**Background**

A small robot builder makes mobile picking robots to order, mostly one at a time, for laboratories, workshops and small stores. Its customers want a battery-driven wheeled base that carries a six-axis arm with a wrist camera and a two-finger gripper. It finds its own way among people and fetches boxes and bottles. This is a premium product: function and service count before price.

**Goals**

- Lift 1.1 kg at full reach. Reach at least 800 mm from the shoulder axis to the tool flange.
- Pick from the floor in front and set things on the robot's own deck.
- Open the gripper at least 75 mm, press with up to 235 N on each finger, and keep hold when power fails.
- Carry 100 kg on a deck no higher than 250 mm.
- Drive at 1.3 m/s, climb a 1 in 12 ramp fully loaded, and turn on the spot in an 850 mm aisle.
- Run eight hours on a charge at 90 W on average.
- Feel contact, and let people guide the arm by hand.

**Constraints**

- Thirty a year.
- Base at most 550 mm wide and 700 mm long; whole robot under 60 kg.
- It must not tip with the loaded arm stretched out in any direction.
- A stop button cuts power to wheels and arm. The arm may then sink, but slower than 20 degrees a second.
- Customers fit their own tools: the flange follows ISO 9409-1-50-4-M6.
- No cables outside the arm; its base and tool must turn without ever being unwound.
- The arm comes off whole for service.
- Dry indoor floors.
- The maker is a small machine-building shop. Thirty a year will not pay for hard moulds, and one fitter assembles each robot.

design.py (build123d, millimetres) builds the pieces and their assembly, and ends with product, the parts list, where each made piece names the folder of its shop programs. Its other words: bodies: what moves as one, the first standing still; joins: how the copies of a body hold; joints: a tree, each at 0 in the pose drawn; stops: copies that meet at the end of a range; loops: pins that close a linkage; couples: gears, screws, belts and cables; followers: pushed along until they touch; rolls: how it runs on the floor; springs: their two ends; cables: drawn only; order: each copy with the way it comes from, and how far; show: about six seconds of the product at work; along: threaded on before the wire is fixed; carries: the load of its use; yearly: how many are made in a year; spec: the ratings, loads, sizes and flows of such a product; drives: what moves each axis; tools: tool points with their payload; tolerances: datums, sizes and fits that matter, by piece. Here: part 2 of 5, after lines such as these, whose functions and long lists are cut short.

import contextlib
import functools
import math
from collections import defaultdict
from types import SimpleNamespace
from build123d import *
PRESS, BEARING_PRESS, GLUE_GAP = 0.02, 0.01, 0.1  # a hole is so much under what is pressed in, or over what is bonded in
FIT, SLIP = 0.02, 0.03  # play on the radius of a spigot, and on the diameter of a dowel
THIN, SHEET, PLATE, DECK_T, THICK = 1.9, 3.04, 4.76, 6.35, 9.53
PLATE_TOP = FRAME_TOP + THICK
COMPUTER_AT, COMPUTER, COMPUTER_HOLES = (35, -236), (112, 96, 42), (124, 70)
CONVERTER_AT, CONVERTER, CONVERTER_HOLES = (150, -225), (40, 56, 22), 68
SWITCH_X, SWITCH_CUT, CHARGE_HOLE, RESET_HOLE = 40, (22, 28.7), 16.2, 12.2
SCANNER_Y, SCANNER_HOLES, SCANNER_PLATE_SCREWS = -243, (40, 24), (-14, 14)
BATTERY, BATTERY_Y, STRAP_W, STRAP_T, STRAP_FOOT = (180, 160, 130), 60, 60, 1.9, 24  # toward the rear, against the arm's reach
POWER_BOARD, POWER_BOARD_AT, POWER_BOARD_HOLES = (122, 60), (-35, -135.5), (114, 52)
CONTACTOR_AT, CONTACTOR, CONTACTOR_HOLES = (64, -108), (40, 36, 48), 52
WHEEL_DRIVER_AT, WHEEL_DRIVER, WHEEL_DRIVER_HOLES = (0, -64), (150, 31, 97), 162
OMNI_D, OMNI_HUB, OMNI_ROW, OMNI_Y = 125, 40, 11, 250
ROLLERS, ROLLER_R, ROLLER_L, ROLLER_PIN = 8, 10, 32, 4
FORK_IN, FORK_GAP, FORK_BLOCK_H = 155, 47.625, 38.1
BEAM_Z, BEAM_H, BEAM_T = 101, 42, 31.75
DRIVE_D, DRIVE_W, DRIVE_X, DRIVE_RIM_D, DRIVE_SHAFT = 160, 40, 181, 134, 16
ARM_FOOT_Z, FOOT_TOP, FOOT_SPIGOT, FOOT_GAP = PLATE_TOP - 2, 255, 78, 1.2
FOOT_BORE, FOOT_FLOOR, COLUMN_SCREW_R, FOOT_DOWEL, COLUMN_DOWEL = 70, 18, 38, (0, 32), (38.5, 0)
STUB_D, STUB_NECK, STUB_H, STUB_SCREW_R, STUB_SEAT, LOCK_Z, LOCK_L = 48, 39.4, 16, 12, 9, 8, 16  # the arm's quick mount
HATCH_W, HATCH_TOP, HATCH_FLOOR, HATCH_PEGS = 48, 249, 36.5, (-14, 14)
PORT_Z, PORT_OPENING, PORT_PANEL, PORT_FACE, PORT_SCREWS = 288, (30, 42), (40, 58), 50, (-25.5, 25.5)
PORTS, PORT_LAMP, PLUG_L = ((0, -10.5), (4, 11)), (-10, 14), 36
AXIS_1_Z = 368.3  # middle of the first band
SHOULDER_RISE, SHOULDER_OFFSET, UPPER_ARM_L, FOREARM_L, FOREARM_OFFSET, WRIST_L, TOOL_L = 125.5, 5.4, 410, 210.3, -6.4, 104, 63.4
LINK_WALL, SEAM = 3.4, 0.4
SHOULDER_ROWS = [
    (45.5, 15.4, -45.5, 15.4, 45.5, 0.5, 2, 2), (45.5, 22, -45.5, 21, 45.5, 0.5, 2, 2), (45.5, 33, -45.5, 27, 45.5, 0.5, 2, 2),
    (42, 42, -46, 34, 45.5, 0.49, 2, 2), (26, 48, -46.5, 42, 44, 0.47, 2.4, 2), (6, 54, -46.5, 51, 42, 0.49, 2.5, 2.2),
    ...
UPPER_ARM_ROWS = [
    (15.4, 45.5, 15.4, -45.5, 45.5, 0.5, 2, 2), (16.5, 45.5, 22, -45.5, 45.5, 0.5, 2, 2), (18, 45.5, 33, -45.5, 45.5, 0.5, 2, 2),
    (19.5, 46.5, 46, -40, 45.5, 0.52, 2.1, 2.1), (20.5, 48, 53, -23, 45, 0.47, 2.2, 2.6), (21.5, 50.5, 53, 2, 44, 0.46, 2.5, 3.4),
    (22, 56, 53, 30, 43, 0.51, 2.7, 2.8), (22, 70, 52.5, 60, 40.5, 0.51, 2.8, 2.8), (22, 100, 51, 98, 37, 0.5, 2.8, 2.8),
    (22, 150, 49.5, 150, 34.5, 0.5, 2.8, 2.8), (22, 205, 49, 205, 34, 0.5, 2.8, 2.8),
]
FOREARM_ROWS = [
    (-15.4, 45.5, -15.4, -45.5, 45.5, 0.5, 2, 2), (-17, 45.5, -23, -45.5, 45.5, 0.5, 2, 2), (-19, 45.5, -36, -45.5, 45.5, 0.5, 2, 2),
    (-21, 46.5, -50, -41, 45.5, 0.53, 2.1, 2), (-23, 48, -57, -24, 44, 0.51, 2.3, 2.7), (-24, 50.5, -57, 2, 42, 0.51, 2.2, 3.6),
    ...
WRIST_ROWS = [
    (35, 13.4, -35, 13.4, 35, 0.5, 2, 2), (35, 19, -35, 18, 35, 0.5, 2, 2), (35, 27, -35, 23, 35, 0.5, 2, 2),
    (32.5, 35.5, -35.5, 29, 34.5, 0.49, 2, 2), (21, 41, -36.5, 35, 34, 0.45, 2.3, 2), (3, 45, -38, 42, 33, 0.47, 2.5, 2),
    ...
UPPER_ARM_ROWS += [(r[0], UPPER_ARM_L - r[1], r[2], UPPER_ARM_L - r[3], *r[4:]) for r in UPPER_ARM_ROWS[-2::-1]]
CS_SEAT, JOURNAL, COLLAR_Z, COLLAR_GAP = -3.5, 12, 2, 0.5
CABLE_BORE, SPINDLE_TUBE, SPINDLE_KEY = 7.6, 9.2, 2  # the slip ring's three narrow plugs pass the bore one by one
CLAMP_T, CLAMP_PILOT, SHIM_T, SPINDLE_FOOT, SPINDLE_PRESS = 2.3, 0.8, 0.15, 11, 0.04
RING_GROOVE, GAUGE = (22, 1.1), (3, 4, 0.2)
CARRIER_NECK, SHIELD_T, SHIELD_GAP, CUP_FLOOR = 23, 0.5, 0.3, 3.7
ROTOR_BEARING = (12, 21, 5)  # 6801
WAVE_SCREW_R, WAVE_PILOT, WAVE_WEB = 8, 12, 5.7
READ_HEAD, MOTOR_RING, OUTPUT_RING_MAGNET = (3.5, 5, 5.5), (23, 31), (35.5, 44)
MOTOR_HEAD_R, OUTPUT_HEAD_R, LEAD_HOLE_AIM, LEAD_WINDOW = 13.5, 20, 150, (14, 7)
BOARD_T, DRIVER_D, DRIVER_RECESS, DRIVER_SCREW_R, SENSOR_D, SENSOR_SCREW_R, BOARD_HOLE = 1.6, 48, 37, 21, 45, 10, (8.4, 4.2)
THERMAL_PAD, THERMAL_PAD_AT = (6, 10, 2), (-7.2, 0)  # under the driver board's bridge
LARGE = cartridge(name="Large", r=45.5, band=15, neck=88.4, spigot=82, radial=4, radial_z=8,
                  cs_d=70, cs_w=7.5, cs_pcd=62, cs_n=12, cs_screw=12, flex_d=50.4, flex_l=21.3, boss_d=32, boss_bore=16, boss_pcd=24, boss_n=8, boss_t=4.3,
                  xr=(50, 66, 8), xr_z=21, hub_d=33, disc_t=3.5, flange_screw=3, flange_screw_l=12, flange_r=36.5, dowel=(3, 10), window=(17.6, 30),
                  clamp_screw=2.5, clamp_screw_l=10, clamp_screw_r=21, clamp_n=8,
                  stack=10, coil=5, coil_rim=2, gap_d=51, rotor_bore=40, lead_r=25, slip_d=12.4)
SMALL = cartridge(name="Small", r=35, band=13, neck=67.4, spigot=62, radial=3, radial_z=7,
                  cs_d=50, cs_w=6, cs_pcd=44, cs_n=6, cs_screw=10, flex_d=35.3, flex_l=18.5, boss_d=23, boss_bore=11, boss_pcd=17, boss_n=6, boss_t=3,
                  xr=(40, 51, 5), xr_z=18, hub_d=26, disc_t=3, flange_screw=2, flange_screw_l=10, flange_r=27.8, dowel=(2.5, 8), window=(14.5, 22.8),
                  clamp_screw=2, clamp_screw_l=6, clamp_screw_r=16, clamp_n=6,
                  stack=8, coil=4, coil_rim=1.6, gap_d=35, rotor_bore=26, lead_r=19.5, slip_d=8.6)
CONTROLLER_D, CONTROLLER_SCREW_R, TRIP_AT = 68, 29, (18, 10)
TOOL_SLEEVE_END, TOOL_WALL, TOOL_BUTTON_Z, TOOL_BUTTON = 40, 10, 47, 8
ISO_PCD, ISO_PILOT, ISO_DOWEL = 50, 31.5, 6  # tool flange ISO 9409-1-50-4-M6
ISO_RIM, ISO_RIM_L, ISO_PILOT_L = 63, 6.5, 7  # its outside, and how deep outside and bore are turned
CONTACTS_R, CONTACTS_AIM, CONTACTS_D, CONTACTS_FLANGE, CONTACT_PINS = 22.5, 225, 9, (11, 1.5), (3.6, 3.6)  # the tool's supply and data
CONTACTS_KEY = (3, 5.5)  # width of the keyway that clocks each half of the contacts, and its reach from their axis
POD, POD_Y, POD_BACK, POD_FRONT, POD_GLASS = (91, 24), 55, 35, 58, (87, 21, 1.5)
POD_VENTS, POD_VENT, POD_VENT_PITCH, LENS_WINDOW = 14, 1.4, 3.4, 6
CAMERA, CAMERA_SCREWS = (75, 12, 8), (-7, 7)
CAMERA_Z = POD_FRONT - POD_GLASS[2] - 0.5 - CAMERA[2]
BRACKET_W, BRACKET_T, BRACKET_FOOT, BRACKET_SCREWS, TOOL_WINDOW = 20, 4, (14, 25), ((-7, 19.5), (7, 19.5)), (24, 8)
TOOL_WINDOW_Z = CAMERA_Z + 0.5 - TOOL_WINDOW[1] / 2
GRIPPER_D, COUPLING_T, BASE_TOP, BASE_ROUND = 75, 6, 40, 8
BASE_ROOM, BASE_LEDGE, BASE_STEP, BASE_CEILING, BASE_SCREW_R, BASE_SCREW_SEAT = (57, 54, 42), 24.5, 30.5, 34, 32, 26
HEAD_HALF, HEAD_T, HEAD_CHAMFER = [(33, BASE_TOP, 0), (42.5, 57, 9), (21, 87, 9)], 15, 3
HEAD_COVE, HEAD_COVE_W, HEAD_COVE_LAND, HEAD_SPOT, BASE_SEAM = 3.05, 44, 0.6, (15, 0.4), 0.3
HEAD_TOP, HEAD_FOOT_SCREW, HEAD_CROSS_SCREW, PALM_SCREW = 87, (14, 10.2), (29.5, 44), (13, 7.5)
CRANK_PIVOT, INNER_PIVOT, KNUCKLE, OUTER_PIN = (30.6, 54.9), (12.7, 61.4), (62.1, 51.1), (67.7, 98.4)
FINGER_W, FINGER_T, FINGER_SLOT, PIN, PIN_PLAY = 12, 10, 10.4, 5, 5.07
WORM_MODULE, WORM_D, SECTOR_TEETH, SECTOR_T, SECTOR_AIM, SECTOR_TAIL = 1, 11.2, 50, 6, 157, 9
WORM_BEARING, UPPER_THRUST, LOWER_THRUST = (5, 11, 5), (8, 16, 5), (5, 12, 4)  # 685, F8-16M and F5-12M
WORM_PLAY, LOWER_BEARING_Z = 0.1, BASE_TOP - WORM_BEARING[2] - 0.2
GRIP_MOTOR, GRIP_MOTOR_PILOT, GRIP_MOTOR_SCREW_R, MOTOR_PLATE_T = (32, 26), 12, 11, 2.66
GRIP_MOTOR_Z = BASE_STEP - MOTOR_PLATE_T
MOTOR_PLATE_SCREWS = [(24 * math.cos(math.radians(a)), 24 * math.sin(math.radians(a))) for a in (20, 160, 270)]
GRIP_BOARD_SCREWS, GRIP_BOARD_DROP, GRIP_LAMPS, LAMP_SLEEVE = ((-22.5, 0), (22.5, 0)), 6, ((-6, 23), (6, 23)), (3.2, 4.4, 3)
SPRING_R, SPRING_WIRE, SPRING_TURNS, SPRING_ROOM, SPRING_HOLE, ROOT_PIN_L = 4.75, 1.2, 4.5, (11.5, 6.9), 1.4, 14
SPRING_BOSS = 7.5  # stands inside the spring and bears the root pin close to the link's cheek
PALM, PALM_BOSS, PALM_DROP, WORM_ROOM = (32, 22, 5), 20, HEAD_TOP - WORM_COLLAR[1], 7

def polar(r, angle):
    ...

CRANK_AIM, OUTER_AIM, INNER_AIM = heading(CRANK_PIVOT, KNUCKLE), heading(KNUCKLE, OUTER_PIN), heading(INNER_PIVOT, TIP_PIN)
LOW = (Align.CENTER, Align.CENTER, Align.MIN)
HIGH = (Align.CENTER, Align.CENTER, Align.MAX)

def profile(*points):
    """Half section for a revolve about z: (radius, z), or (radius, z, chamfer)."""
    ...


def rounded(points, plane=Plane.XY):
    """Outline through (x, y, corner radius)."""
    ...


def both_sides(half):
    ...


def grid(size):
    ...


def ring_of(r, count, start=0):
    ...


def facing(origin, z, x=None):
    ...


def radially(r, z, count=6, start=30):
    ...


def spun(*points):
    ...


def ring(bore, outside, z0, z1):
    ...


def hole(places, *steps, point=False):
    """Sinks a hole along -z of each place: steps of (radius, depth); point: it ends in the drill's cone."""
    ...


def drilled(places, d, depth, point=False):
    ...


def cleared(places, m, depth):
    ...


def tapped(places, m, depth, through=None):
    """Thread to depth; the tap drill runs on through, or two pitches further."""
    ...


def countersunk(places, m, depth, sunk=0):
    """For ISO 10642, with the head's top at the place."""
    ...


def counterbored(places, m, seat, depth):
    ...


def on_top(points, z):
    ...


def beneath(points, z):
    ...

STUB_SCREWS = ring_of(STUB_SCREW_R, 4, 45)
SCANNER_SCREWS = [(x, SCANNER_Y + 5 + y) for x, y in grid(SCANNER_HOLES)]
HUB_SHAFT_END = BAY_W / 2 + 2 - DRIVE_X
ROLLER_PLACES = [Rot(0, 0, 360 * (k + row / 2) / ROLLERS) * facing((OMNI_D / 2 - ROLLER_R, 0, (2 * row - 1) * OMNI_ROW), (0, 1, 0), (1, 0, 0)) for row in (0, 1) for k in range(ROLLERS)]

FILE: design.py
def make_omni_body():
    rim, face = OMNI_D / 2 - 1.5, OMNI_HUB / 2
    half = [(10.98, face), (17, face), (19, face - 3), (27, face - 3), (29, face), (52, face), (57.5, face - 3), (rim, OMNI_ROW + 2), (rim, OMNI_ROW - 2), (57, 3), (50, 1)]
    with BuildPart() as pocket:
        extrude(rounded([(-ROLLER_R - 3, -ROLLER_L / 2 - 0.5, 8), (ROLLER_R + 9, -ROLLER_L / 2 - 0.5, 0), (ROLLER_R + 9, ROLLER_L / 2 + 0.5, 0), (-ROLLER_R - 3, ROLLER_L / 2 + 0.5, 8)], Plane.XZ), OMNI_ROW + 0.1, both=True)
    with BuildPart() as body:
        revolve(profile((9.5, face - 7), (10.98, face - 7), *half, *[(r, -z) for r, z in reversed(half)], (10.98, 7 - face), (9.5, 7 - face)), Axis.Z)
        with Locations(*ROLLER_PLACES):
            add(pocket.part, mode=Mode.SUBTRACT)
        with Locations(*ROLLER_PLACES):
            Cylinder(ROLLER_PIN / 2, ROLLER_L + 2)
        drilled(beneath(ring_of(33, 12, 7.5), -face), 5, 8)  # on the inner face
    return body.part


def make_hub_stator():
    """Shaft and what stands still in the hub motor, with its gearing and brake; z = 0 is the wheel's middle, the shaft points to -z."""
    seat, end = FORK_IN - DRIVE_X, HUB_SHAFT_END
    with BuildPart() as stator:
        revolve(profile((4, end), (DRIVE_SHAFT / 2, end, 0.7), (DRIVE_SHAFT / 2, seat), (12.5, seat), (12.5, -3), (38, -3), (38, -13), (50, -13), (50, -10), (56, -10), (56, 10), (50, 10), (50, 13), (38, 13),
                        (38, 3), (8.5, 3), (8.5, 16), (0, 16), (0, 0), (4, 0)), Axis.Z)
        with Locations((0, DRIVE_SHAFT / 2, seat - BEAM_T / 2)):
            Box(DRIVE_SHAFT, 2, 14, mode=Mode.SUBTRACT)  # flat for the set screw
    return stator.part


def make_hub_rotor():
    r, w = DRIVE_RIM_D / 2, DRIVE_W / 2 - 1
    with BuildPart() as rotor:
        revolve(profile((12.6, -w), (r, -w, 1), (r, w + 0.8, 0.5), (r - 4, w + 0.8, 0.5), (r - 4, w - 1), (48, w - 1), (45, w + 1), (0, w + 1), (0, 16.5), (8.6, 16.5), (8.6, 9), (16, 9), (16, 15), (56.6, 15), (56.6, -15), (20, -15), (20, -9), (12.6, -9)), Axis.Z)
    return rotor.part


def make_drive_tyre():
    r, w = DRIVE_D / 2, DRIVE_W / 2
    with BuildPart() as tyre:
        crown = [(DRIVE_RIM_D / 2, w - 1), (r - 8, w), (r - 3, w - 3), (r - 0.6, w - 8), (r, w - 14)]
        revolve(profile(*crown, *[(a, -z) for a, z in reversed(crown)]), Axis.Z)
        with PolarLocations(r, 36, 5), Locations((0, 0, w), (0, 0, -w)):
            Box(9, 1.6, 18, mode=Mode.SUBTRACT)  # tread
    return tyre.part


def make_battery():
    with BuildPart() as pack:
        Box(*BATTERY, align=LOW)
        fillet(pack.edges(), 4)
        with Locations((-65, -55, BATTERY[2]), (65, -55, BATTERY[2])):
            Cylinder(7, 8, align=LOW)  # terminals
    return pack.part


def flanged_case(size, holes, fins=0):
    """A closed unit on a 2 mm foot with screw holes."""
    with BuildPart() as case:
        Box(*size, align=LOW)
        fillet(case.edges().filter_by(Axis.Z), 3)
        Box(max(size[0] - 6, *[2 * abs(x) + 10 for x, y in holes]), max(size[1] - 6, *[2 * abs(y) + 10 for x, y in holes]), 2, align=LOW)
        if fins:
            with Locations((0, 0, size[2])), GridLocations((size[0] - 8) / fins, 0, fins, 1):
                Box((size[0] - 8) / fins - 2, size[1], 8, align=HIGH, mode=Mode.SUBTRACT)
        cleared(on_top(holes, 2), 4, 2)
    return case.part


def make_computer():
    return flanged_case(COMPUTER, grid(COMPUTER_HOLES), 14)


def make_converter():
    return flanged_case(CONVERTER, [(0, s * CONVERTER_HOLES / 2) for s in (-1, 1)], 5)


def make_contactor():
    return flanged_case(CONTACTOR, [(s * CONTACTOR_HOLES / 2, 0) for s in (-1, 1)])


def make_wheel_driver():
    return flanged_case(WHEEL_DRIVER, [(s * WHEEL_DRIVER_HOLES / 2, 0) for s in (-1, 1)], 18)


def make_scanner():
    """Hangs upside down from z = 0."""
    with BuildPart() as scanner:
        Box(50, 50, 17, align=HIGH)
        fillet(scanner.edges().filter_by(Axis.Z), 4)
        revolve(profile((0, -17), (23.5, -17), (22.5, -35), (23.5, -35), (23.5, -37), (22, -37), (20.5, -49, 2), (0, -49)), Axis.Z)
        drilled(on_top([(x, y - SCANNER_Y) for x, y in SCANNER_SCREWS], 0), 3, 7)
    return scanner.part


def make_switch_housing():
    with BuildPart() as housing:
        Box(25, 31, 2.2, align=LOW)
        Box(SWITCH_CUT[0] - 0.1, SWITCH_CUT[1] - 0.2, 17, align=HIGH)
        with Locations((0, SWITCH_CUT[1] / 2, -THIN), (0, -SWITCH_CUT[1] / 2, -THIN)):
            Box(8, 1, 2, align=HIGH)  # catches behind the panel
        with Locations(*on_top([(x, y) for x in (-5.5, 5.5) for y in (0, 10)], -17)):
            Box(6.3, 0.8, 9, align=HIGH)
        with Locations((0, 0, 2.2)):
            Box(19, 25, 6, align=HIGH, mode=Mode.SUBTRACT)
    return housing.part


def make_switch_rocker():
    with BuildPart() as rocker:
        extrude(rounded([(-12.2, -3.8, 0), (12.2, -3.8, 0), (12.2, 6, 0.5), (0, 2.8, 15), (-12.2, 2.6, 0.5)], Plane.YZ), 9.3, both=True)
    return rocker.part


def make_stop_body():
    with BuildPart() as body:
        revolve(profile((0, -20), (9, -20), (9, -13), (11, -13), (11, 0), (14.5, 0), (14, 12), (0, 12)), Axis.Z)
    return body.part


def make_stop_head():
    with BuildPart() as head:
        mushroom = [(0, 12, 0), (12.8, 12, 0), (12.8, 26, 1.5), (19.5, 26.5, 0.8), (19.5, 29, 0.8), (12, 31.5, 20), (0, 32, 0)]
        revolve(rounded(mushroom, Plane.XZ), Axis.Z)
    return head.part


def make_stop_contacts():
    with BuildPart() as contacts:
        with Locations((0, 0, -14)):
            Box(30, 40, 33, align=HIGH)
        drilled([Pos(0, 0, -14)], 18, 6)
    return contacts.part


def make_reset_button():
    """Its head bears on z = 0."""
    with BuildPart() as button:
        revolve(profile((0, -16), (5, -16), (5, -10), (6, -10), (6, 0), (7, 0), (7, 1.5, 0.5), (4.5, 1.5), (4.5, 2.5, 0.4), (0, 2.5)), Axis.Z)
    return button.part


def board(outline, holes, d):
    with BuildPart() as bare:
        extrude(outline, BOARD_T, dir=(0, 0, 1))
        drilled(on_top(holes, BOARD_T), d, BOARD_T)
    return bare.part


def disc(d, bore=0):
    with BuildSketch() as flat:
        Circle(d / 2)
        if bore:
            Circle(bore / 2, mode=Mode.SUBTRACT)
    return flat.sketch


def make_power_board():
    return board(rounded([(*grid(POWER_BOARD)[k], 2) for k in (0, 2, 3, 1)]), grid(POWER_BOARD_HOLES), 3.2)


# ================================================================== arm: links
def section_points(row, count=32):
    """A full oval: part superellipse, part ellipse, so that the flat sides keep a crown, which is their draft."""
    xi, zi, xo, zo, half, widest, full_in, full_out = row
    inner, outer = Vector(xi, 0, zi), Vector(xo, 0, zo)
    centre, points = inner + (outer - inner) * widest, []
    for k in range(count):
        c, s = math.cos(math.tau * k / count), math.sin(math.tau * k / count)
        n = 2 + 1.9 * ((full_in if c > 0 else full_out) - 2)
        r = 0.4 + 0.6 * (abs(c) ** n + abs(s) ** n) ** (-1 / n)
        points.append(centre + ((inner if c > 0 else outer) - centre) * (abs(c) * r) + Vector(0, half * s * r, 0))
    return points


def halved(rows):
    """The rows with one more between each two, on curves that never overshoot."""
    slope = lambda u, v: 2 * u * v / (u + v) if u * v > 0 else 0
    padded = [[2 * a - b for a, b in zip(rows[0], rows[1])], *rows, [2 * a - b for a, b in zip(rows[-1], rows[-2])]]
    out = [rows[0]]
    for four in zip(padded, padded[1:], padded[2:], padded[3:]):
        out += [tuple((b + c) / 2 + (slope(b - a, c - b) - slope(c - b, d - c)) / 8 for a, b, c, d in zip(*four)), four[2]]
    return out


def link_body(rows, wall=0):
    """One loft from socket to socket; with wall, the room inside it."""
    sections, wires = [section_points(row) for row in halved(rows)], []
    for k, points in enumerate(sections):
        n, middle = len(points), (points[0] + points[len(points) // 2]) / 2
        if wall and 0 < k < len(sections) - 1:
            along = [(b - p).normalized() + (p - a).normalized() for a, p, b in zip(sections[k - 1], points, sections[k + 1])]
            normals = [(points[(i + 1) % n] - points[i - 1]).cross(along[i]).normalized() for i in range(n)]
            points = [p - v * math.copysign(wall, v.dot(p - middle)) for p, v in zip(points, normals)]
        elif wall:
            points = [p - (p - middle).normalized() * wall for p in points]
        way = lambda i: (8 * (points[(i + 1) % n] - points[i - 1]) - (points[(i + 2) % n] - points[i - 2])) / 12
        quarters = [Edge.make_spline([points[(a + i) % n] for i in range(n // 4 + 1)], [way(a), way((a + n // 4) % n)], parameters=list(range(n // 4 + 1)), scale=False) for a in range(0, n, n // 4)]
        wires.append(Wire(quarters))
    return Solid.make_loft(wires)


def neck_screws(j, z=None):
    return radially(j.neck / 2 - 0.25, j.radial_z if z is None else z)


def link(rows, sockets):
    with BuildPart() as shell:
        add(link_body(rows))
        add(link_body(rows, LINK_WALL), mode=Mode.SUBTRACT)
        for j, place in sockets:  # each neck slides over a cartridge's spigot, under the band
            with Locations(place):
                add(spun((j.spigot / 2, COLLAR_Z, 0.5), (j.neck / 2, COLLAR_Z), (j.neck / 2, j.band + SEAM + 1.5), (j.spigot / 2, j.band + SEAM + 1.5)))
        for j, place in sockets:
            countersunk([place * p for p in neck_screws(j)], j.radial, 4, 0.3)
    return shell.part


TO_X, FROM_X, OVER = Rot(0, 90, 0), Rot(0, -90, 0), Rot(0, 180, 0)
SHOULDER_SOCKETS = [(LARGE, Location()), (LARGE, Pos(SHOULDER_OFFSET, 0, SHOULDER_RISE) * FROM_X)]
UPPER_ARM_SOCKETS = [(LARGE, TO_X), (LARGE, Pos(0, 0, UPPER_ARM_L) * TO_X)]
FOREARM_SOCKETS = [(LARGE, FROM_X), (SMALL, Pos(FOREARM_OFFSET, 0, FOREARM_L) * OVER)]
WRIST_SOCKETS = [(SMALL, Location()), (SMALL, Pos(0, 0, WRIST_L) * FROM_X)]


def make_shoulder():
    return link(SHOULDER_ROWS, SHOULDER_SOCKETS)


def make_upper_arm():
    return link(UPPER_ARM_ROWS, UPPER_ARM_SOCKETS)


def make_forearm():
    return link(FOREARM_ROWS, FOREARM_SOCKETS)


def make_wrist_link():
    return link(WRIST_ROWS, WRIST_SOCKETS)


def make_band(j):
    """A slit ring that is sprung over the joint; removable tape holds it on the motor side's neck, and it runs clear of the other."""
    seat, clear = (j.neck + GLUE_GAP) / 2, j.neck / 2 + 0.4
    with BuildPart() as band:
        revolve(profile((seat, -j.band), (j.r, -j.band, 0.3), (j.r, j.band, 0.3), (clear, j.band), (clear, -1), (seat, -1.5)), Axis.Z)
        with Locations((j.r, 0, 0)):
            Box(6, 0.6, 2 * j.band, mode=Mode.SUBTRACT)
    return band.part


# ------------------------------------------------------------------ foot and column
FOOT_H, FOOT_RIM, COLUMN_H = FOOT_TOP - ARM_FOOT_Z, PLATE_TOP + FOOT_GAP - ARM_FOOT_Z, AXIS_1_Z - FOOT_TOP
COLUMN_FLANGE, HATCH_PEG_Z, CONTROLLER_RISE = 5, 28, 5
COLUMN_SCREWS, CONTROLLER_SCREWS = ring_of(COLUMN_SCREW_R, 6, 30), ring_of(CONTROLLER_SCREW_R, 4, 45)


def hatch_outline(gap):
    return rounded([(gap - HATCH_W / 2, FOOT_RIM, 0), (HATCH_W / 2 - gap, FOOT_RIM, 0), (HATCH_W / 2 - gap, HATCH_TOP - ARM_FOOT_Z - gap, 5), (gap - HATCH_W / 2, HATCH_TOP - ARM_FOOT_Z - gap, 5)], Plane.YZ.offset(-HATCH_FLOOR))


def make_arm_stub():
    """Stays on the platform. The points of two set screws bear under its 45 degree flank and draw the arm's foot down on the plate."""
    r, neck, flank = STUB_D / 2, STUB_NECK / 2, LOCK_Z + 0.5
    with BuildPart() as stub:
        revolve(profile((0, 0), (neck, 0, 0.5), (neck, flank), (r, flank + r - neck), (r, STUB_H, 1), (0, STUB_H)), Axis.Z)
        counterbored(on_top(STUB_SCREWS, STUB_H), 6, STUB_H - STUB_SEAT, STUB_H)
    return stub.part


def make_arm_foot():
    r, socket = LARGE.r, STUB_D / 2 + 0.3
    with BuildPart() as foot:
        revolve(profile((FOOT_SPIGOT / 2, 0, 0.5), (FOOT_SPIGOT / 2, FOOT_RIM), (r, FOOT_RIM, 0.3), (r, FOOT_H, 0.4), (r - 3, FOOT_H), (r - 3, FOOT_H + 1.5, 0.3), (FOOT_BORE / 2, FOOT_H + 1.5, 0.3),
                        (FOOT_BORE / 2, FOOT_FLOOR), (socket, FOOT_FLOOR), (socket, 0, 1)), Axis.Z)
        tapped(radially(r, LOCK_Z, 2, 0), 8, r - socket + 1, r - socket + 1)  # one lies behind the hatch, one in the box
        extrude(hatch_outline(0), 10, dir=(-1, 0, 0), mode=Mode.SUBTRACT)
        with Locations((-HATCH_FLOOR, 0, 0)):
            Box(10, HATCH_W, FOOT_RIM, align=(Align.MAX, Align.CENTER, Align.MIN), mode=Mode.SUBTRACT)
        hole([facing((-HATCH_FLOOR, y, HATCH_PEG_Z), (-1, 0, 0)) for y in HATCH_PEGS], (2.5, 0), (2, 0.5), (2, 8))
        drilled(beneath([FOOT_DOWEL], 0), 6 + SLIP, 7, True)
        drilled([Pos(*COLUMN_DOWEL, FOOT_H + 1.5)], 3 - PRESS, 7, True)
        tapped(on_top(COLUMN_SCREWS, FOOT_H + 1.5), 3, 6)
        tapped(on_top(CONTROLLER_SCREWS, FOOT_FLOOR), 3, 7)
    return foot.part


def make_foot_hatch():
    with BuildPart() as peg:  # split, with ramps both ways; it snaps behind the foot's wall
        revolve(profile((0, 0), (1.9, 0), (1.9, 5.3), (2.35, 5.8), (1.5, 8), (0, 8)), Axis.Z)
        Box(3.6, 5, 8, align=LOW, mode=Mode.INTERSECT)
        Box(5, 1.2, 8, align=LOW, mode=Mode.SUBTRACT)
    with BuildPart() as hatch:
        extrude(hatch_outline(0.5), 10, dir=(-1, 0, 0))
        Cylinder(LARGE.r, FOOT_H, align=LOW, mode=Mode.INTERSECT)
        with Locations(*[facing((-HATCH_FLOOR, y, HATCH_PEG_Z), (1, 0, 0), (0, 0, -1)) for y in HATCH_PEGS]):
            add(peg.part)
        extrude(rounded([(-LARGE.r, FOOT_RIM, 0), (-41, FOOT_RIM, 0), (-41, FOOT_RIM + 4, 0), (-43.5, FOOT_RIM + 4, 0), (-43.5, FOOT_RIM + 1.5, 0), (-LARGE.r, FOOT_RIM + 1.5, 0)], Plane.XZ),
                6, both=True, mode=Mode.SUBTRACT)  # notch for a fingernail
    return hatch.part


def make_column():
    j, top, way_out = LARGE, COLUMN_H - LARGE.band - SEAM, CONTROLLER_D / 2 + 0.5  # the controller lifts out through the flange
    with BuildPart() as column:
        revolve(profile((j.r - 2.97, 0, 0.3), (j.r, 0, 0.4), (j.r, top, 0.3), (j.neck / 2, top), (j.neck / 2, COLUMN_H - COLLAR_Z, 0.3), (j.spigot / 2, COLUMN_H - COLLAR_Z, 0.5),
                        (j.spigot / 2, 1.5 + COLUMN_FLANGE), (way_out, 1.5 + COLUMN_FLANGE), (way_out, 1.5), (j.r - 2.97, 1.5)), Axis.Z)
        cleared(on_top(COLUMN_SCREWS, 1.5 + COLUMN_FLANGE), 3, COLUMN_FLANGE)
        drilled([Pos(*COLUMN_DOWEL, 1.5 + COLUMN_FLANGE)], 3 + SLIP, COLUMN_FLANGE)
        countersunk(neck_screws(j, COLUMN_H - j.radial_z), j.radial, 4, 0.3)
        with BuildSketch(Plane.YZ.offset(30)):
            with Locations((0, PORT_Z - FOOT_TOP)):
                RectangleRounded(*PORT_OPENING, 5)
        extrude(amount=20, mode=Mode.SUBTRACT)
        tapped([facing((j.r, 0, PORT_Z - FOOT_TOP + z), (1, 0, 0)) for z in PORT_SCREWS], 3, 4.8, 4.8)
    return column.part


def make_port_panel():
    """Carries the arm's power and network sockets; drawn about the column's axis, facing +x."""
    with BuildPart() as panel:
        with BuildSketch(Plane.YZ.offset(PORT_FACE)):
            RectangleRounded(*PORT_PANEL, 6)
        extrude(amount=-12)
        fillet(panel.edges().group_by(Axis.X)[-1], 1)
        Cylinder(LARGE.r, 100, mode=Mode.SUBTRACT)
        with BuildSketch(Plane.YZ.offset(PORT_FACE - 2.5)):
            RectangleRounded(*PORT_OPENING, 5)
        extrude(amount=-10, mode=Mode.SUBTRACT)
        for at, d in zip((*PORTS, PORT_LAMP), (16.2, 12.2, 3.2)):
            drilled([facing((PORT_FACE, *at), (1, 0, 0))], d, 2.5)
        cleared([facing((PORT_FACE, 0, z), (1, 0, 0)) for z in PORT_SCREWS], 3, 5)
    return panel.part


def make_arm_controller():
    return board(disc(CONTROLLER_D), CONTROLLER_SCREWS, 3.2)


# ------------------------------------------------------------------ joint cartridges, all
WAVE_SCREWS, DRIVER_SCREWS, SENSOR_SCREWS = ring_of(WAVE_SCREW_R, 3), ring_of(DRIVER_SCREW_R, 3, 90), ring_of(SENSOR_SCREW_R, 2, 90)


def spline_screws(j):
    return ring_of(j.cs_pcd / 2, j.cs_n, 30)


def cup_screws(j):
    return ring_of(j.cup_screw_r, 4, 45)


def make_gear_housing(j):
    """Spigot for the motor side's link, seat of the circular spline, and nose for the output bearing."""
    r, cs, room, nose, bore = j.spigot / 2 - FIT, j.cs_d / 2, j.flex_d / 2 + 1, j.xr[0] / 2, j.hub_d / 2 + 0.2
    wall, roof = max(room + 2.3, nose + 1.8), j.boss_z + 0.7
    with BuildPart() as housing:
        revolve(profile((cs + 1.5, j.rear, 0.3), (r, j.rear, 0.5), (r, -COLLAR_Z), (j.neck / 2 - 0.5, -COLLAR_Z), (j.neck / 2 - 0.5, -COLLAR_GAP), (cs - 0.3, -COLLAR_GAP), (cs - 0.3, 6, 0.5), (wall, 6),
                        (wall, j.xr_z - wall + nose + 1.8), *([(nose + 1.8, j.xr_z)] if wall > nose + 1.8 else []), (nose, j.xr_z), (nose, j.nose_top, 0.4), (bore, j.nose_top, 0.3), (bore, roof), (room, roof, 0.5), (room, CS_SEAT), (cs, CS_SEAT),
                        (cs, j.rear + 1.6, 0.3), (cs + 1.5, j.rear + 1.6)), Axis.Z)
        tapped(radially(r, -j.radial_z), j.radial, r - cs + 0.3, r - cs + 0.3)
        tapped(beneath(spline_screws(j), CS_SEAT), 3, 5.4)
        tapped(beneath(cup_screws(j), j.rear), 2, 4.2)
        counterbored(beneath(ring_of(j.clamp_screw_r, j.clamp_n), roof), j.clamp_screw, j.clamp_seat - roof, j.nose_top - roof)
    return housing.part


def make_output_ring(j):
    """Spigot for the driven link, and seat of the output bearing's outer ring."""
    r, seat, top, bore = j.spigot / 2 - FIT, j.xr[1] / 2, j.ring_top, j.cs_d / 2 + 0.7
    with BuildPart() as output:
        revolve(profile((bore, COLLAR_GAP, 0.3), (j.neck / 2 - 0.5, COLLAR_GAP), (j.neck / 2 - 0.5, COLLAR_Z), (r, COLLAR_Z), (r, j.band - 1), (r - 0.5, j.band), (r - 0.5, top, 0.3), (seat, top, 0.4), (seat, j.xr_z),
                        (seat - 1.8, j.xr_z), (seat - 1.8, j.xr_z - 2.5), (bore, j.xr_z - 2.5)), Axis.Z)
        tapped(radially(r, j.radial_z), j.radial, r - bore + 0.3, r - bore + 0.3)
        tapped(on_top(ring_of(j.flange_r, 6, 30), top), j.flange_screw, 2.2 * j.flange_screw + 0.5)
        drilled(on_top(ring_of(j.flange_r, 3), top), j.dowel[0] - PRESS, j.dowel[1] / 2 + 0.6, True)
    return output.part


def flange_windows(j):
    """Six windows leave six spokes, whose strain gauges measure the joint's torque."""
    with BuildSketch() as windows:
        Circle(j.window[1])
        Circle(j.window[0], mode=Mode.SUBTRACT)
        with PolarLocations(sum(j.window) / 2, 6, 30):
            Rectangle(j.window[1], 0.075 * j.spigot, mode=Mode.SUBTRACT)
        fillet(windows.vertices(), 2.5)
    return windows.sketch


def make_torque_flange(j):
    r, hub, seat, seal, under = j.spigot / 2 - 0.5 - FIT, j.hub_d / 2, j.xr[1] / 2 - FIT, j.xr_z + 1.2, j.disc_top - j.disc_t
    face = j.boss_z + SHIM_T
    with BuildPart() as flange:
        revolve(profile((j.slip_d / 2 + 0.05, j.boss_z - 2.5), (j.boss_bore / 2 - FIT, j.boss_z - 2.5, 0.3), (j.boss_bore / 2 - FIT, face), (hub, face, hub - j.boss_d / 2), (hub, seal), (hub - 1.45, seal), (hub - 1.45, seal + 2.5),
                        (hub, seal + 2.5), (hub, under), (seat - 2, under), (seat - 2, j.xr_top), (seat, j.xr_top, 0.3), (seat, j.xr_top + 1.5), (r, j.xr_top + 1.5), (r, j.disc_top, 0.3), (13, j.disc_top), (13, j.hub_top),
                        (j.slip_d / 2 + 0.05, j.hub_top, 0.3)), Axis.Z)
        with Locations((0, 0, under)):
            add(extrude(flange_windows(j), j.disc_t, mode=Mode.PRIVATE), mode=Mode.SUBTRACT)
        countersunk(on_top(ring_of(j.flange_r, 6, 30), j.disc_top), j.flange_screw, j.disc_top - j.xr_top - 1.5)
        drilled(on_top(ring_of(j.flange_r, 3), j.disc_top), j.dowel[0] + SLIP, j.disc_top - j.xr_top - 1.5)  # three dowels carry the torque
        tapped(beneath(ring_of(j.boss_pcd / 2, j.boss_n), face), 3, 10.75 - j.boss_t)
        tapped(on_top(SENSOR_SCREWS, j.hub_top), 2, 4.2)
    return flange.part


def make_clamp_ring(j):
    """Its pilot centres it in the output bearing, and its hub centres the encoder ring; it is screwed from inside the housing."""
    bore, pilot, rim, hub = j.hub_d / 2 + 0.5, j.xr[0] / 2 - FIT / 2, j.xr[0] / 2 + 2, OUTPUT_RING_MAGNET[0] / 2 - FIT / 2
    with BuildPart() as clamp:
        revolve(profile((bore, -CLAMP_PILOT), (pilot, -CLAMP_PILOT, 0.3), (pilot, 0), (rim, 0), (rim, CLAMP_T, 0.3), (hub, CLAMP_T), (hub, CLAMP_T + CLAMP_PILOT, 0.2), (bore, CLAMP_T + CLAMP_PILOT)), Axis.Z)
        tapped(beneath(ring_of(j.clamp_screw_r, j.clamp_n), -CLAMP_PILOT), j.clamp_screw, *[CLAMP_T + 2 * CLAMP_PILOT] * 2)
    return clamp.part


def make_washer_ring(j):
    with BuildPart() as washer:
        extrude(disc(j.boss_d, j.boss_bore), THIN)
        cleared(on_top(ring_of(j.boss_pcd / 2, j.boss_n), THIN), 3, THIN)
    return washer.part


def make_friction_shim(j):
    """Lets the flexspline's screws carry the peak torque without slip."""
    with BuildPart() as shim:
        extrude(disc(j.boss_d, j.boss_bore + 0.2), SHIM_T)
        cleared(on_top(ring_of(j.boss_pcd / 2, j.boss_n), SHIM_T), 3, SHIM_T)
    return shim.part


def make_strain_gauge():
    with BuildPart() as foil:
        Box(*GAUGE, align=LOW)
    return foil.part


def make_grease_shield(j):
    """Bonded into the motor cup on the windings; its narrow gap round the rotor's neck keeps the reducer's grease out of motor and encoder."""
    with BuildPart() as shield:
        extrude(disc(j.cs_d - GLUE_GAP, CARRIER_NECK + 2 * SHIELD_GAP), SHIELD_T)
    return shield.part


def lead_window(j):
    """Passes the phase leads with their plug."""
    with BuildSketch() as window:
        with Locations(polar(j.lead_r, LEAD_HOLE_AIM)):
            SlotOverall(*LEAD_WINDOW, rotation=LEAD_HOLE_AIM + 90)
    return window.sketch


def make_motor_cup(j):
    r, rim, wall = j.cs_d / 2 + 0.03, j.cs_d / 2 + 1.5 - FIT, j.floor - CUP_FLOOR
    with BuildPart() as cup:
        revolve(profile((SPINDLE_FOOT / 2, j.floor), (r - 1, j.floor), (r - 1, j.stack_z), (r, j.stack_z), (r, j.rear + 1.5, 0.3), (rim, j.rear + 1.5, 0.3), (rim, j.rear), (j.spigot / 2 - 0.2, j.rear), (j.spigot / 2 - 0.2, j.rear - 2.5),
                        (rim, j.rear - 2.5), (rim, j.cup_end, 2), (DRIVER_RECESS / 2, j.cup_end), (DRIVER_RECESS / 2, wall), (SPINDLE_FOOT / 2, wall)), Axis.Z)
        cleared(on_top(cup_screws(j), j.rear), 2, 2.5)
        drilled([Pos(MOTOR_HEAD_R, 0, j.floor)], 8, CUP_FLOOR)  # window of the read head
        extrude(lead_window(j).moved(Pos(0, 0, j.floor)), j.floor - j.cup_end, dir=(0, 0, -1), mode=Mode.SUBTRACT)
        tapped(beneath(DRIVER_SCREWS, j.cup_end), 2, 5.2, 5.2)
    return cup.part


def make_rotor_carrier(j):
    seat, shoulder, bore, inside = j.rotor_bore / 2 - FIT, j.stack_z + j.stack + 2, (ROTOR_BEARING[1] - BEARING_PRESS) / 2, j.bearing_top
    groove = [(bore, j.bearing_z - RING_GROOVE[1]), (RING_GROOVE[0] / 2, j.bearing_z - RING_GROOVE[1]), (RING_GROOVE[0] / 2, j.bearing_z), (bore, j.bearing_z)]  # its ring takes the wave generator's pull
    roof, tube, hub, nose = j.cs_rear - inside - 2.8, SPINDLE_TUBE / 2 + 0.4, MOTOR_RING[0] / 2 - FIT / 2, j.carrier_end - 0.8  # the hub centres the encoder ring
    with BuildPart() as carrier:
        revolve(profile((tube, j.cs_rear + 3), (WAVE_PILOT / 2 - FIT, j.cs_rear + 3, 0.3), (WAVE_PILOT / 2 - FIT, j.cs_rear), (CARRIER_NECK / 2, j.cs_rear, 0.3), (CARRIER_NECK / 2, shoulder + 1.5), (seat + 1.5, shoulder + 1.5), (seat + 1.5, shoulder), (seat, shoulder),
                        (seat, j.carrier_end, 0.3), (hub, j.carrier_end), (hub, nose, 0.2), (bore, nose, 0.3), *groove, (bore, inside), (9.5, inside), (9.5, inside + 2.8), (tube, inside + 2.8)), Axis.Z)
        tapped(on_top(WAVE_SCREWS, j.cs_rear), 2.5, min(5.2, roof), roof)
    return carrier.part


def make_spindle(j):
    """Stands in the motor cup, carries the rotor's bearings and leads the cable to the slip ring."""
    clip, foot = j.bearing_top, (SPINDLE_FOOT + SPINDLE_PRESS) / 2
    with BuildPart() as spindle:
        revolve(profile((CABLE_BORE / 2, j.floor - CUP_FLOOR), (foot, j.floor - CUP_FLOOR, 0.3), (foot, j.floor), (7.25, j.floor), (7.25, j.bearing_z), (JOURNAL / 2, j.bearing_z), (JOURNAL / 2, clip), (5.75, clip), (5.75, clip + 1.1),
                        (JOURNAL / 2, clip + 1.1), (JOURNAL / 2, clip + 2.3, 0.3), (SPINDLE_TUBE / 2, clip + 2.3), (SPINDLE_TUBE / 2, j.boss_z - 5, 0.2), (CABLE_BORE / 2, j.boss_z - 5)), Axis.Z)
        with Locations((0, 0, j.boss_z - 5)):
            Box(JOURNAL, SPINDLE_KEY, SPINDLE_KEY, align=HIGH, mode=Mode.SUBTRACT)  # holds the lugs of the slip ring's rotor
    return spindle.part


def joint_board(d):
    """The slip ring's plugs pass the slot in its middle."""
    with BuildSketch() as outline:
        Circle(d / 2)
        SlotOverall(*BOARD_HOLE, rotation=90, mode=Mode.SUBTRACT)
    return outline.sketch


def make_driver_board():
    with BuildSketch() as notched:
        add(joint_board(DRIVER_D))
        with Locations(polar(DRIVER_D / 2, -LEAD_HOLE_AIM)):
            Circle(3.5, mode=Mode.SUBTRACT)  # the phase leads come round the edge
    return board(notched.sketch, [(x, -y) for x, y in DRIVER_SCREWS], 2.2)


def make_thermal_pad():  # leads the bridge's heat into the motor cup; drawn at its free thickness
    with BuildPart() as pad:
        Box(*THERMAL_PAD, align=HIGH)
    return pad.part


def make_sensor_board():
    return board(joint_board(SENSOR_D), SENSOR_SCREWS, 2.2)


def make_circular_spline(j):
    with BuildPart() as spline:
        revolve(profile((j.flex_d / 2 + 0.2, CS_SEAT), (j.cs_d / 2, CS_SEAT, 0.5), (j.cs_d / 2, j.cs_rear, 0.5), (j.flex_d / 2 + 0.2, j.cs_rear)), Axis.Z)  # its 202 teeth are drawn smooth
        drilled(on_top(spline_screws(j), CS_SEAT), 3.5, j.cs_w)
    return spline.part

def make_flexspline(j):
    r, t, boss = j.flex_d / 2, 0.5, j.boss_d / 2
    with BuildPart() as cup:
        revolve(profile((j.boss_bore / 2, j.boss_z), (boss, j.boss_z), (boss, j.boss_z - 0.3), (r - 0.3, j.boss_z - 0.3, 2), (r - 0.3, CS_SEAT + 1), (r, CS_SEAT), (r, j.cs_rear), (r - 0.3 - t, j.cs_rear), (r - 0.3 - t, j.boss_z - 0.3 - t, 1.7),
                        (boss, j.boss_z - 0.3 - t), (boss, j.boss_z - j.boss_t), (j.boss_bore / 2, j.boss_z - j.boss_t)), Axis.Z)
        drilled(on_top(ring_of(j.boss_pcd / 2, j.boss_n), j.boss_z), 3.5, j.boss_t)
    return cup.part


def make_wave_generator(j):
    r, race, top = j.flex_d / 2 - 1, 0.41 * j.flex_d, CS_SEAT - 0.2
    with BuildPart() as plug:
        revolve(profile((WAVE_PILOT / 2, j.cs_rear, 0.3), (r, j.cs_rear), (r, top, 0.4), (race + 1.2, top), (race + 1.2, top - 2), (race - 1.2, top - 2), (race - 1.2, top), (11.5, top), (11.5, j.cs_rear + WAVE_WEB),
                        (WAVE_PILOT / 2, j.cs_rear + WAVE_WEB)), Axis.Z)
        cleared(on_top(WAVE_SCREWS, j.cs_rear + WAVE_WEB), 2.5, WAVE_WEB)
    return plug.part


def make_stator_stack(j):
    with BuildPart() as stack:
        extrude(disc(j.cs_d, j.gap_d), j.stack)
        with PolarLocations(j.gap_d / 2, 18):
            Box(4, 1.2, j.stack, align=LOW, mode=Mode.SUBTRACT)  # slots
        with PolarLocations(j.gap_d / 2 + 3.7, 18):
            Box(4, 3.4, j.stack, align=LOW, mode=Mode.SUBTRACT)
    return stack.part


def make_stator_windings(j):
    outer, inner = j.cs_d / 2 - j.coil_rim, j.gap_d / 2 + 1.3
    with BuildPart() as windings:
        revolve(profile((inner, 0), (outer, 0), (outer, -j.coil, 1.2), (inner, -j.coil, 1.2)), Axis.Z)
        with PolarLocations((outer + inner) / 2, 18), Locations((0, 0, -j.coil)):
            Box(outer - inner + 2, 0.9, 1.5 * j.coil, mode=Mode.SUBTRACT)  # between the coils
        mirror(about=Plane.XY.offset(j.stack / 2))
        with PolarLocations(j.gap_d / 2 + 3.7, 18):
            Box(3.8, 3.2, j.stack, align=LOW)
    return windings.part


def make_rotor_magnets(j):
    r = j.gap_d / 2 - 0.6
    with BuildPart() as rotor:
        extrude(disc(2 * r, j.rotor_bore), j.stack + 4)
        with PolarLocations(r, 20):
            Box(4, 0.5, j.stack + 4, align=LOW, mode=Mode.SUBTRACT)  # between the magnets
    return rotor.part


def make_roller_ring(j, inner):
    bore, outside, width = j.xr
    middle = (bore + outside) / 4
    a, b = (bore / 2, middle - 0.2) if inner else (outside / 2, middle + 0.2)
    with BuildPart() as race:
        revolve(profile((a, 0, 0.3), (b, 0), (b, width), (a, width, 0.3)), Axis.Z)
    return race.part


def make_slip_ring_body(j):
    with BuildPart() as body:
        revolve(profile((0, j.boss_z - 2.5), (j.slip_d / 2, j.boss_z - 2.5), (j.slip_d / 2, j.hub_top - 3, 0.4), (0, j.hub_top - 3)), Axis.Z)
    return body.part


def make_slip_ring_rotor(j):
    stub, collar = CABLE_BORE / 2 - 0.1, j.boss_z - 5
    with BuildPart() as rotor:
        revolve(profile((0, j.boss_z - 2.6), (4.25, j.boss_z - 2.6), (4.25, collar), (stub, collar), (stub, j.boss_z - 9, 0.5), (0, j.boss_z - 9)), Axis.Z)
        with Locations((0, 0, collar)):
            Box(8.3, SPINDLE_KEY - 0.1, SPINDLE_KEY - 0.2, align=HIGH)  # driving lugs
    return rotor.part


def make_read_head():
    with BuildPart() as head:
        Box(*READ_HEAD, align=HIGH)
    return head.part


# ------------------------------------------------------------------ tool module; z = 0 in the middle of the last band
TOOL_SCREWS, TOOL_DOWEL, TOOL_CONTACTS = ring_of(ISO_PCD / 2, 4), polar(ISO_PCD / 2, 45), polar(CONTACTS_R, CONTACTS_AIM)
TOOL_BUTTONS = radially(SMALL.r, TOOL_BUTTON_Z, 2, 0)


def contact_seat(top, depth):
    """Its keyway points to +x in tool flange and coupling alike, which their dowel keeps in line."""
    width, reach = CONTACTS_KEY
    drilled([Pos(*TOOL_CONTACTS, top)], CONTACTS_D + GLUE_GAP, depth)
    with Locations((*TOOL_CONTACTS, top)):
        Box(reach, width, depth, align=(Align.MIN, Align.CENTER, Align.MAX), mode=Mode.SUBTRACT)


def make_tool_housing():
    j = SMALL
    with BuildPart() as housing:
        revolve(profile((j.spigot / 2, COLLAR_Z, 0.5), (j.neck / 2, COLLAR_Z, 0.3), (j.neck / 2, TOOL_SLEEVE_END), (j.r, TOOL_SLEEVE_END), (j.r, TOOL_L - ISO_RIM_L, 0.6), (ISO_RIM / 2, TOOL_L - ISO_RIM_L), (ISO_RIM / 2, TOOL_L, 0.6), (ISO_PILOT / 2, TOOL_L, 0.4), (ISO_PILOT / 2, TOOL_L - ISO_PILOT_L), (0, TOOL_L - ISO_PILOT_L),
                        (0, TOOL_L - TOOL_WALL), (j.spigot / 2, TOOL_L - TOOL_WALL)), Axis.Z)
        countersunk(neck_screws(j), j.radial, 4, 0.3)
        tapped(on_top(TOOL_SCREWS, TOOL_L), 6, TOOL_WALL, TOOL_WALL)
        drilled([Pos(*TOOL_DOWEL, TOOL_L)], ISO_DOWEL - PRESS, TOOL_WALL)
        contact_seat(TOOL_L, TOOL_WALL)
        countersunk(on_top(BRACKET_SCREWS, TOOL_L - 0.2), 3, TOOL_WALL, 0.2)
        drilled(TOOL_BUTTONS, TOOL_BUTTON + GLUE_GAP, 5)
        with BuildSketch(Plane.XZ.offset(-j.r)):
            with Locations((0, TOOL_WINDOW_Z)):
                RectangleRounded(*TOOL_WINDOW, 2)  # for the camera's bracket and its lead
        extrude(amount=8, mode=Mode.SUBTRACT)
    return housing.part


def make_camera_bracket():
    """Carries the camera, and leads its heat into the tool housing."""
    back, wall, (near, far), end = CAMERA_Z - BRACKET_T, TOOL_L - TOOL_WALL, BRACKET_FOOT, POD_Y + CAMERA[1] / 2
    with BuildPart() as bracket:
        extrude(rounded([(near, back, 0), (end, back, 0), (end, CAMERA_Z, 0), (far, CAMERA_Z, 0), (far, wall, 0), (near, wall, 0)], Plane.YZ), BRACKET_W / 2, both=True)
        tapped(on_top(BRACKET_SCREWS, wall), 3, wall - back, wall - back)
        tapped(on_top([(x, POD_Y) for x in CAMERA_SCREWS], CAMERA_Z), 2, BRACKET_T, BRACKET_T)
    return bracket.part


def contact_body(l):
    """Put in from behind, up to its flange on z = 0; its key lets it in one way only."""
    (flange, t), (width, reach) = CONTACTS_FLANGE, CONTACTS_KEY
    with BuildPart() as body:
        revolve(profile((0, -t), (flange / 2, -t), (flange / 2, 0), (CONTACTS_D / 2, 0), (CONTACTS_D / 2, l, 0.3), (0, l)), Axis.Z)
        Box(reach - GLUE_GAP, width - GLUE_GAP, l - 1, align=(Align.MIN, Align.CENTER, Align.MIN))
    return body.part


def make_tool_socket():
    with BuildPart() as socket:
        add(contact_body(TOOL_WALL - 0.5))
        with Locations(*on_top(grid(CONTACT_PINS), TOOL_WALL - 0.5)):
            Cylinder(1.2, 0.2, align=LOW)
    return socket.part


def make_contact_block():  # its pins are drawn pressed in by 1 mm
    with BuildPart() as block:
        add(contact_body(COUPLING_T - 1))
        with Locations(*on_top(grid(CONTACT_PINS), COUPLING_T - 1)):
            Cylinder(0.6, 1.3, align=LOW)
    return block.part


def make_guide_button():
    with BuildPart() as button:
        revolve(profile((0, -8), (TOOL_BUTTON / 2, -8), (TOOL_BUTTON / 2, 0), (5, 0), (5, 0.8), (3.5, 0.8), (3.5, 2, 0.6), (0, 2)), Axis.Z)
    return button.part


def make_camera_pod():
    j = SMALL
    with BuildPart() as pod:
        with BuildSketch(Plane.XY.offset(POD_BACK)):
            with Locations((0, POD_Y)):
                SlotOverall(*POD)
        extrude(amount=POD_FRONT - POD_BACK)
        fillet(pod.edges().group_by(Axis.Z)[0], 7)
        fillet(pod.edges().group_by(Axis.Z)[-1], 0.8)
        for z, foot, top, y in ((j.band + 2, 11, 9, 36), (24, 20, 17, 44), (32, 25, 28, 54), (41, 26, 33, 58), (POD_FRONT - 4, 24, 32, 58)):  # the web that blends it into the sleeve
            with BuildSketch(Plane.XY.offset(z)):
                add(rounded([(-foot, 14, 0), (foot, 14, 0), (top, y, 7), (-top, y, 7)]))
        loft()
        add(ring(0, 2 * j.r, j.band + SEAM, TOOL_SLEEVE_END))
        add(spun((0, 0), (j.neck / 2 + 0.1, 0), (j.neck / 2 + 0.1, TOOL_SLEEVE_END), (j.r + 0.3, TOOL_SLEEVE_END), (j.r + 0.3, TOOL_L), (0, TOOL_L)), mode=Mode.SUBTRACT)
        with BuildSketch(Plane.XY.offset(POD_FRONT)):
            with Locations((0, POD_Y)):
                SlotOverall(POD_GLASS[0] + 0.3, POD_GLASS[1] + 0.3)
        extrude(amount=-POD_GLASS[2], mode=Mode.SUBTRACT)
        with Locations((0, POD_Y, POD_FRONT - POD_GLASS[2])):
            Box(CAMERA[0] + 0.6, CAMERA[1] + 0.6, CAMERA[2] + 0.5, align=HIGH, mode=Mode.SUBTRACT)
        with Locations((0, POD_Y - 13, TOOL_WINDOW_Z)):
            Box(TOOL_WINDOW[0], 24, TOOL_WINDOW[1], mode=Mode.SUBTRACT)  # way of the bracket and the lead
        with Locations((0, POD_Y, CAMERA_Z)):
            Box(POD_VENTS * POD_VENT_PITCH + 2, CAMERA[1] + 0.6, 9, align=HIGH, mode=Mode.SUBTRACT)  # air behind the camera
        with Locations((0, POD_Y + POD[1] / 2, POD_BACK)), GridLocations(POD_VENT_PITCH, 0, POD_VENTS, 1):
            Box(POD_VENT, 7.5, 7, align=(Align.CENTER, Align.MAX, Align.MIN), mode=Mode.SUBTRACT)  # vents
    return pod.part


def make_pod_glass():
    with BuildPart() as glass:
        with BuildSketch():
            SlotOverall(*POD_GLASS[:2])
            Circle((LENS_WINDOW + GLUE_GAP) / 2, mode=Mode.SUBTRACT)  # the colour camera looks through a clear window
        extrude(amount=POD_GLASS[2])
    return glass.part


def make_lens_window():
    with BuildPart() as window:
        Cylinder(LENS_WINDOW / 2, POD_GLASS[2], align=LOW)
    return window.part


def make_camera():
    with BuildPart() as camera:
        Box(*CAMERA[:2], CAMERA[2] - 2, align=LOW)
        with Locations(*[(x, 0, 0) for x in (-27.5, -17, 0, 27.5)]):
            Cylinder(3.5, CAMERA[2], align=LOW)  # two infrared eyes, the projector and, in the middle, the colour camera
        cleared(on_top([(x, 0) for x in CAMERA_SCREWS], CAMERA[2] - 2), 2, CAMERA[2] - 2)
    return camera.part


# ================================================================== gripper
BASE_SCREWS = [polar(BASE_SCREW_R, a) for a in (55, 125, 235, 305)]
HEAD_SCREWS = grid([2 * v for v in HEAD_FOOT_SCREW])
SECTOR_R = WORM_MODULE * SECTOR_TEETH / 2
GRIP_MOTOR_SCREWS = ring_of(GRIP_MOTOR_SCREW_R, 3, 90)
MOTOR_WELL, MOTOR_WELL_Z = GRIP_MOTOR[0] + 1, GRIP_MOTOR_Z - GRIP_MOTOR[1] - 0.4


def make_coupling():
    r = GRIPPER_D / 2
    with BuildPart() as coupling:
        revolve(profile((0, -3), (ISO_PILOT / 2 - FIT, -3, 0.4), (ISO_PILOT / 2 - FIT, 0), (r, 0, 0.5), (r, COUPLING_T + 1, 0.3), (r - 1.5, COUPLING_T + 1, 0.3), (r - 1.5, COUPLING_T),
                        (MOTOR_WELL / 2, COUPLING_T), (MOTOR_WELL / 2, MOTOR_WELL_Z), (0, MOTOR_WELL_Z)), Axis.Z)
        countersunk(on_top(TOOL_SCREWS, COUPLING_T), 6, COUPLING_T)
        tapped(on_top(BASE_SCREWS, COUPLING_T), 4, COUPLING_T, COUPLING_T)
        drilled([Pos(*TOOL_DOWEL, COUPLING_T)], ISO_DOWEL + 0.03, COUPLING_T)
        contact_seat(COUPLING_T, COUPLING_T)
    return coupling.part


def sector_pockets():
    with BuildSketch() as pockets:
        with Locations((-15.5, 0), (15.5, 0)):
            RectangleRounded(15, SECTOR_T + 2, 2.5)
    return pockets.sketch


def make_gripper_base():
    r, seat = GRIPPER_D / 2, (WORM_BEARING[1] - BEARING_PRESS) / 2
    with BuildPart() as base:
        revolve(profile((BASE_ROOM[0] / 2, COUPLING_T, 0.3), (r - 1.5 - FIT, COUPLING_T, 0.3), (r - 1.5 - FIT, COUPLING_T + 1), (r, COUPLING_T + 1, 0.3), (r, BASE_TOP), (seat, BASE_TOP), (seat, LOWER_BEARING_Z), (4.7, LOWER_BEARING_Z),
                        (4.7, BASE_CEILING), (BASE_ROOM[2] / 2, BASE_CEILING), (BASE_ROOM[2] / 2, BASE_STEP), (BASE_ROOM[1] / 2, BASE_STEP), (BASE_ROOM[1] / 2, BASE_LEDGE, 0.5),
                        (BASE_ROOM[0] / 2, BASE_LEDGE)), Axis.Z)
        fillet(base.edges().group_by(Axis.Z)[-1].sort_by(SortBy.LENGTH)[-1], BASE_ROUND)
        with PolarLocations(r, 2):
            Box(math.sqrt(2) * BASE_SEAM, math.sqrt(2) * BASE_SEAM, BASE_TOP, rotation=(0, 0, 45), align=LOW, mode=Mode.SUBTRACT)  # carries the head's seam on down its sides
        with BuildSketch(Plane.XY.offset(BASE_TOP)):
            add(sector_pockets())
        extrude(amount=BASE_STEP - BASE_TOP, mode=Mode.SUBTRACT)
        counterbored(on_top(BASE_SCREWS, BASE_TOP), 4, BASE_TOP - BASE_SCREW_SEAT, BASE_TOP - COUPLING_T)
        cleared(on_top(HEAD_SCREWS, BASE_TOP), 3, BASE_TOP - BASE_CEILING)
        tapped(beneath(MOTOR_PLATE_SCREWS, BASE_STEP), 2.5, 6.5)
        drilled(on_top(GRIP_LAMPS, BASE_TOP), 3.9, BASE_TOP - BASE_STEP)
    return base.part


def head_room():
    """What the sectors and cranks sweep; it opens to the sides and downward."""
    return rounded(both_sides([(25, BASE_TOP - 5, 0), (25, 47.3, 4.5), (50, 47, 0), (50, 79, 0), (33, 65.5, 0), (23, 79, 3)]))


def head_half(threaded):
    """Drawn in x and z of the gripper, from the parting face outward; two screws pass through the half that the crank pins are pressed into, and the other slips over the pins."""
    corners = [(s * HEAD_CROSS_SCREW[0], HEAD_CROSS_SCREW[1]) for s in (-1, 1)]
    with BuildPart() as half:
        extrude(rounded(both_sides(HEAD_HALF)), HEAD_T, dir=(0, 0, 1))
        chamfer(half.edges().group_by(Axis.Z)[-1].filter_by(lambda e: e.center().Y > BASE_TOP + 1), HEAD_CHAMFER)
        with BuildSketch(Plane.YZ):  # blends it into the base
            with Locations((BASE_TOP, HEAD_T)):
                Rectangle(HEAD_COVE_LAND + HEAD_COVE, HEAD_COVE, align=Align.MIN)
            with Locations((BASE_TOP + HEAD_COVE_LAND + HEAD_COVE, HEAD_T + HEAD_COVE)):
                Circle(HEAD_COVE, mode=Mode.SUBTRACT)
        extrude(amount=HEAD_COVE_W / 2, both=True)
        extrude(head_room(), FINGER_SLOT / 2, dir=(0, 0, 1), mode=Mode.SUBTRACT)
        with Locations((0, 60)):
            Box(2 * WORM_ROOM, 60, WORM_ROOM, align=LOW, mode=Mode.SUBTRACT)  # the worm
        with BuildSketch():
            with Locations((0, HEAD_TOP)):
                RectangleRounded(PALM_BOSS + 0.1, 2 * PALM_DROP + 5, 2.5)
        extrude(amount=PALM_BOSS / 2 + 0.05, mode=Mode.SUBTRACT)
        for s in (-1, 1):
            drilled(beneath([(s * CRANK_PIVOT[0], CRANK_PIVOT[1])], FINGER_SLOT / 2), PIN + SLIP if threaded else PIN - PRESS, 7.6, True)
            drilled([Pos(s * INNER_PIVOT[0], INNER_PIVOT[1], HEAD_T)], PIN_PLAY, HEAD_T)
            drilled([Pos(s * INNER_PIVOT[0], INNER_PIVOT[1], HEAD_T)], *HEAD_SPOT)
            tapped([facing((s * HEAD_FOOT_SCREW[0], BASE_TOP, HEAD_FOOT_SCREW[1]), (0, -1, 0))], 3, 7)
            tapped([facing((s * PALM_SCREW[0], HEAD_TOP, PALM_SCREW[1]), (0, 1, 0))], 2.5, 4.2)
        with BuildSketch(Plane.XY.offset(HEAD_T)):  # room of the torsion spring, round the root pin's boss
            with Locations(INNER_PIVOT):
                Circle(SPRING_ROOM[0] / 2)
                Circle(SPRING_BOSS / 2, mode=Mode.SUBTRACT)
        extrude(amount=-SPRING_ROOM[1], mode=Mode.SUBTRACT)
        drilled([Pos(*INNER_PIVOT, HEAD_T - SPRING_ROOM[1]) * Rot(0, 0, INNER_AIM) * Pos(SPRING_R, 0)], SPRING_HOLE, HEAD_T - SPRING_ROOM[1] - FINGER_SLOT / 2)
        if threaded:
            tapped(beneath(corners, 0), 2.5, 7)
        else:
            counterbored(on_top(corners, HEAD_T), 2.5, 5, HEAD_T)
    return half.part


def make_head_half():
    return head_half(False)


def make_tapped_head_half():
    return head_half(True)


def make_palm():
    """z = 0 on the head; its boss holds the worm's upper bearing and, under it, the thrust bearing that takes the grip."""
    loose, seat, deep = UPPER_THRUST[1] / 2 + 0.1, (WORM_BEARING[1] - BEARING_PRESS) / 2, UPPER_THRUST[2] + WORM_BEARING[2]
    with BuildPart() as palm:
        with BuildSketch():
            RectangleRounded(*PALM[:2], 2)
        extrude(amount=PALM[2])
        Cylinder(PALM_BOSS / 2, PALM_DROP, align=HIGH)
        hole(beneath([(0, 0)], -PALM_DROP), (loose, 0), (loose, UPPER_THRUST[2]), (seat, UPPER_THRUST[2]), (seat, deep), (4.5, deep), (4.5, PALM_DROP))
        with Locations((0, 0, PALM[2])):
            Box(12, PALM[1], 1, align=HIGH, mode=Mode.SUBTRACT)  # centres round work
        countersunk(on_top(grid([2 * v for v in PALM_SCREW]), PALM[2]), 2.5, PALM[2])
    return palm.part


def worm_groove_z():
    """Where the groove crosses +x: at the right sector's tooth."""
    tooth = (SECTOR_AIM + 90 / SECTOR_TEETH - 180 + 180 / SECTOR_TEETH) % (360 / SECTOR_TEETH) - 180 / SECTOR_TEETH
    return CRANK_PIVOT[1] - SECTOR_R * math.radians(tooth)
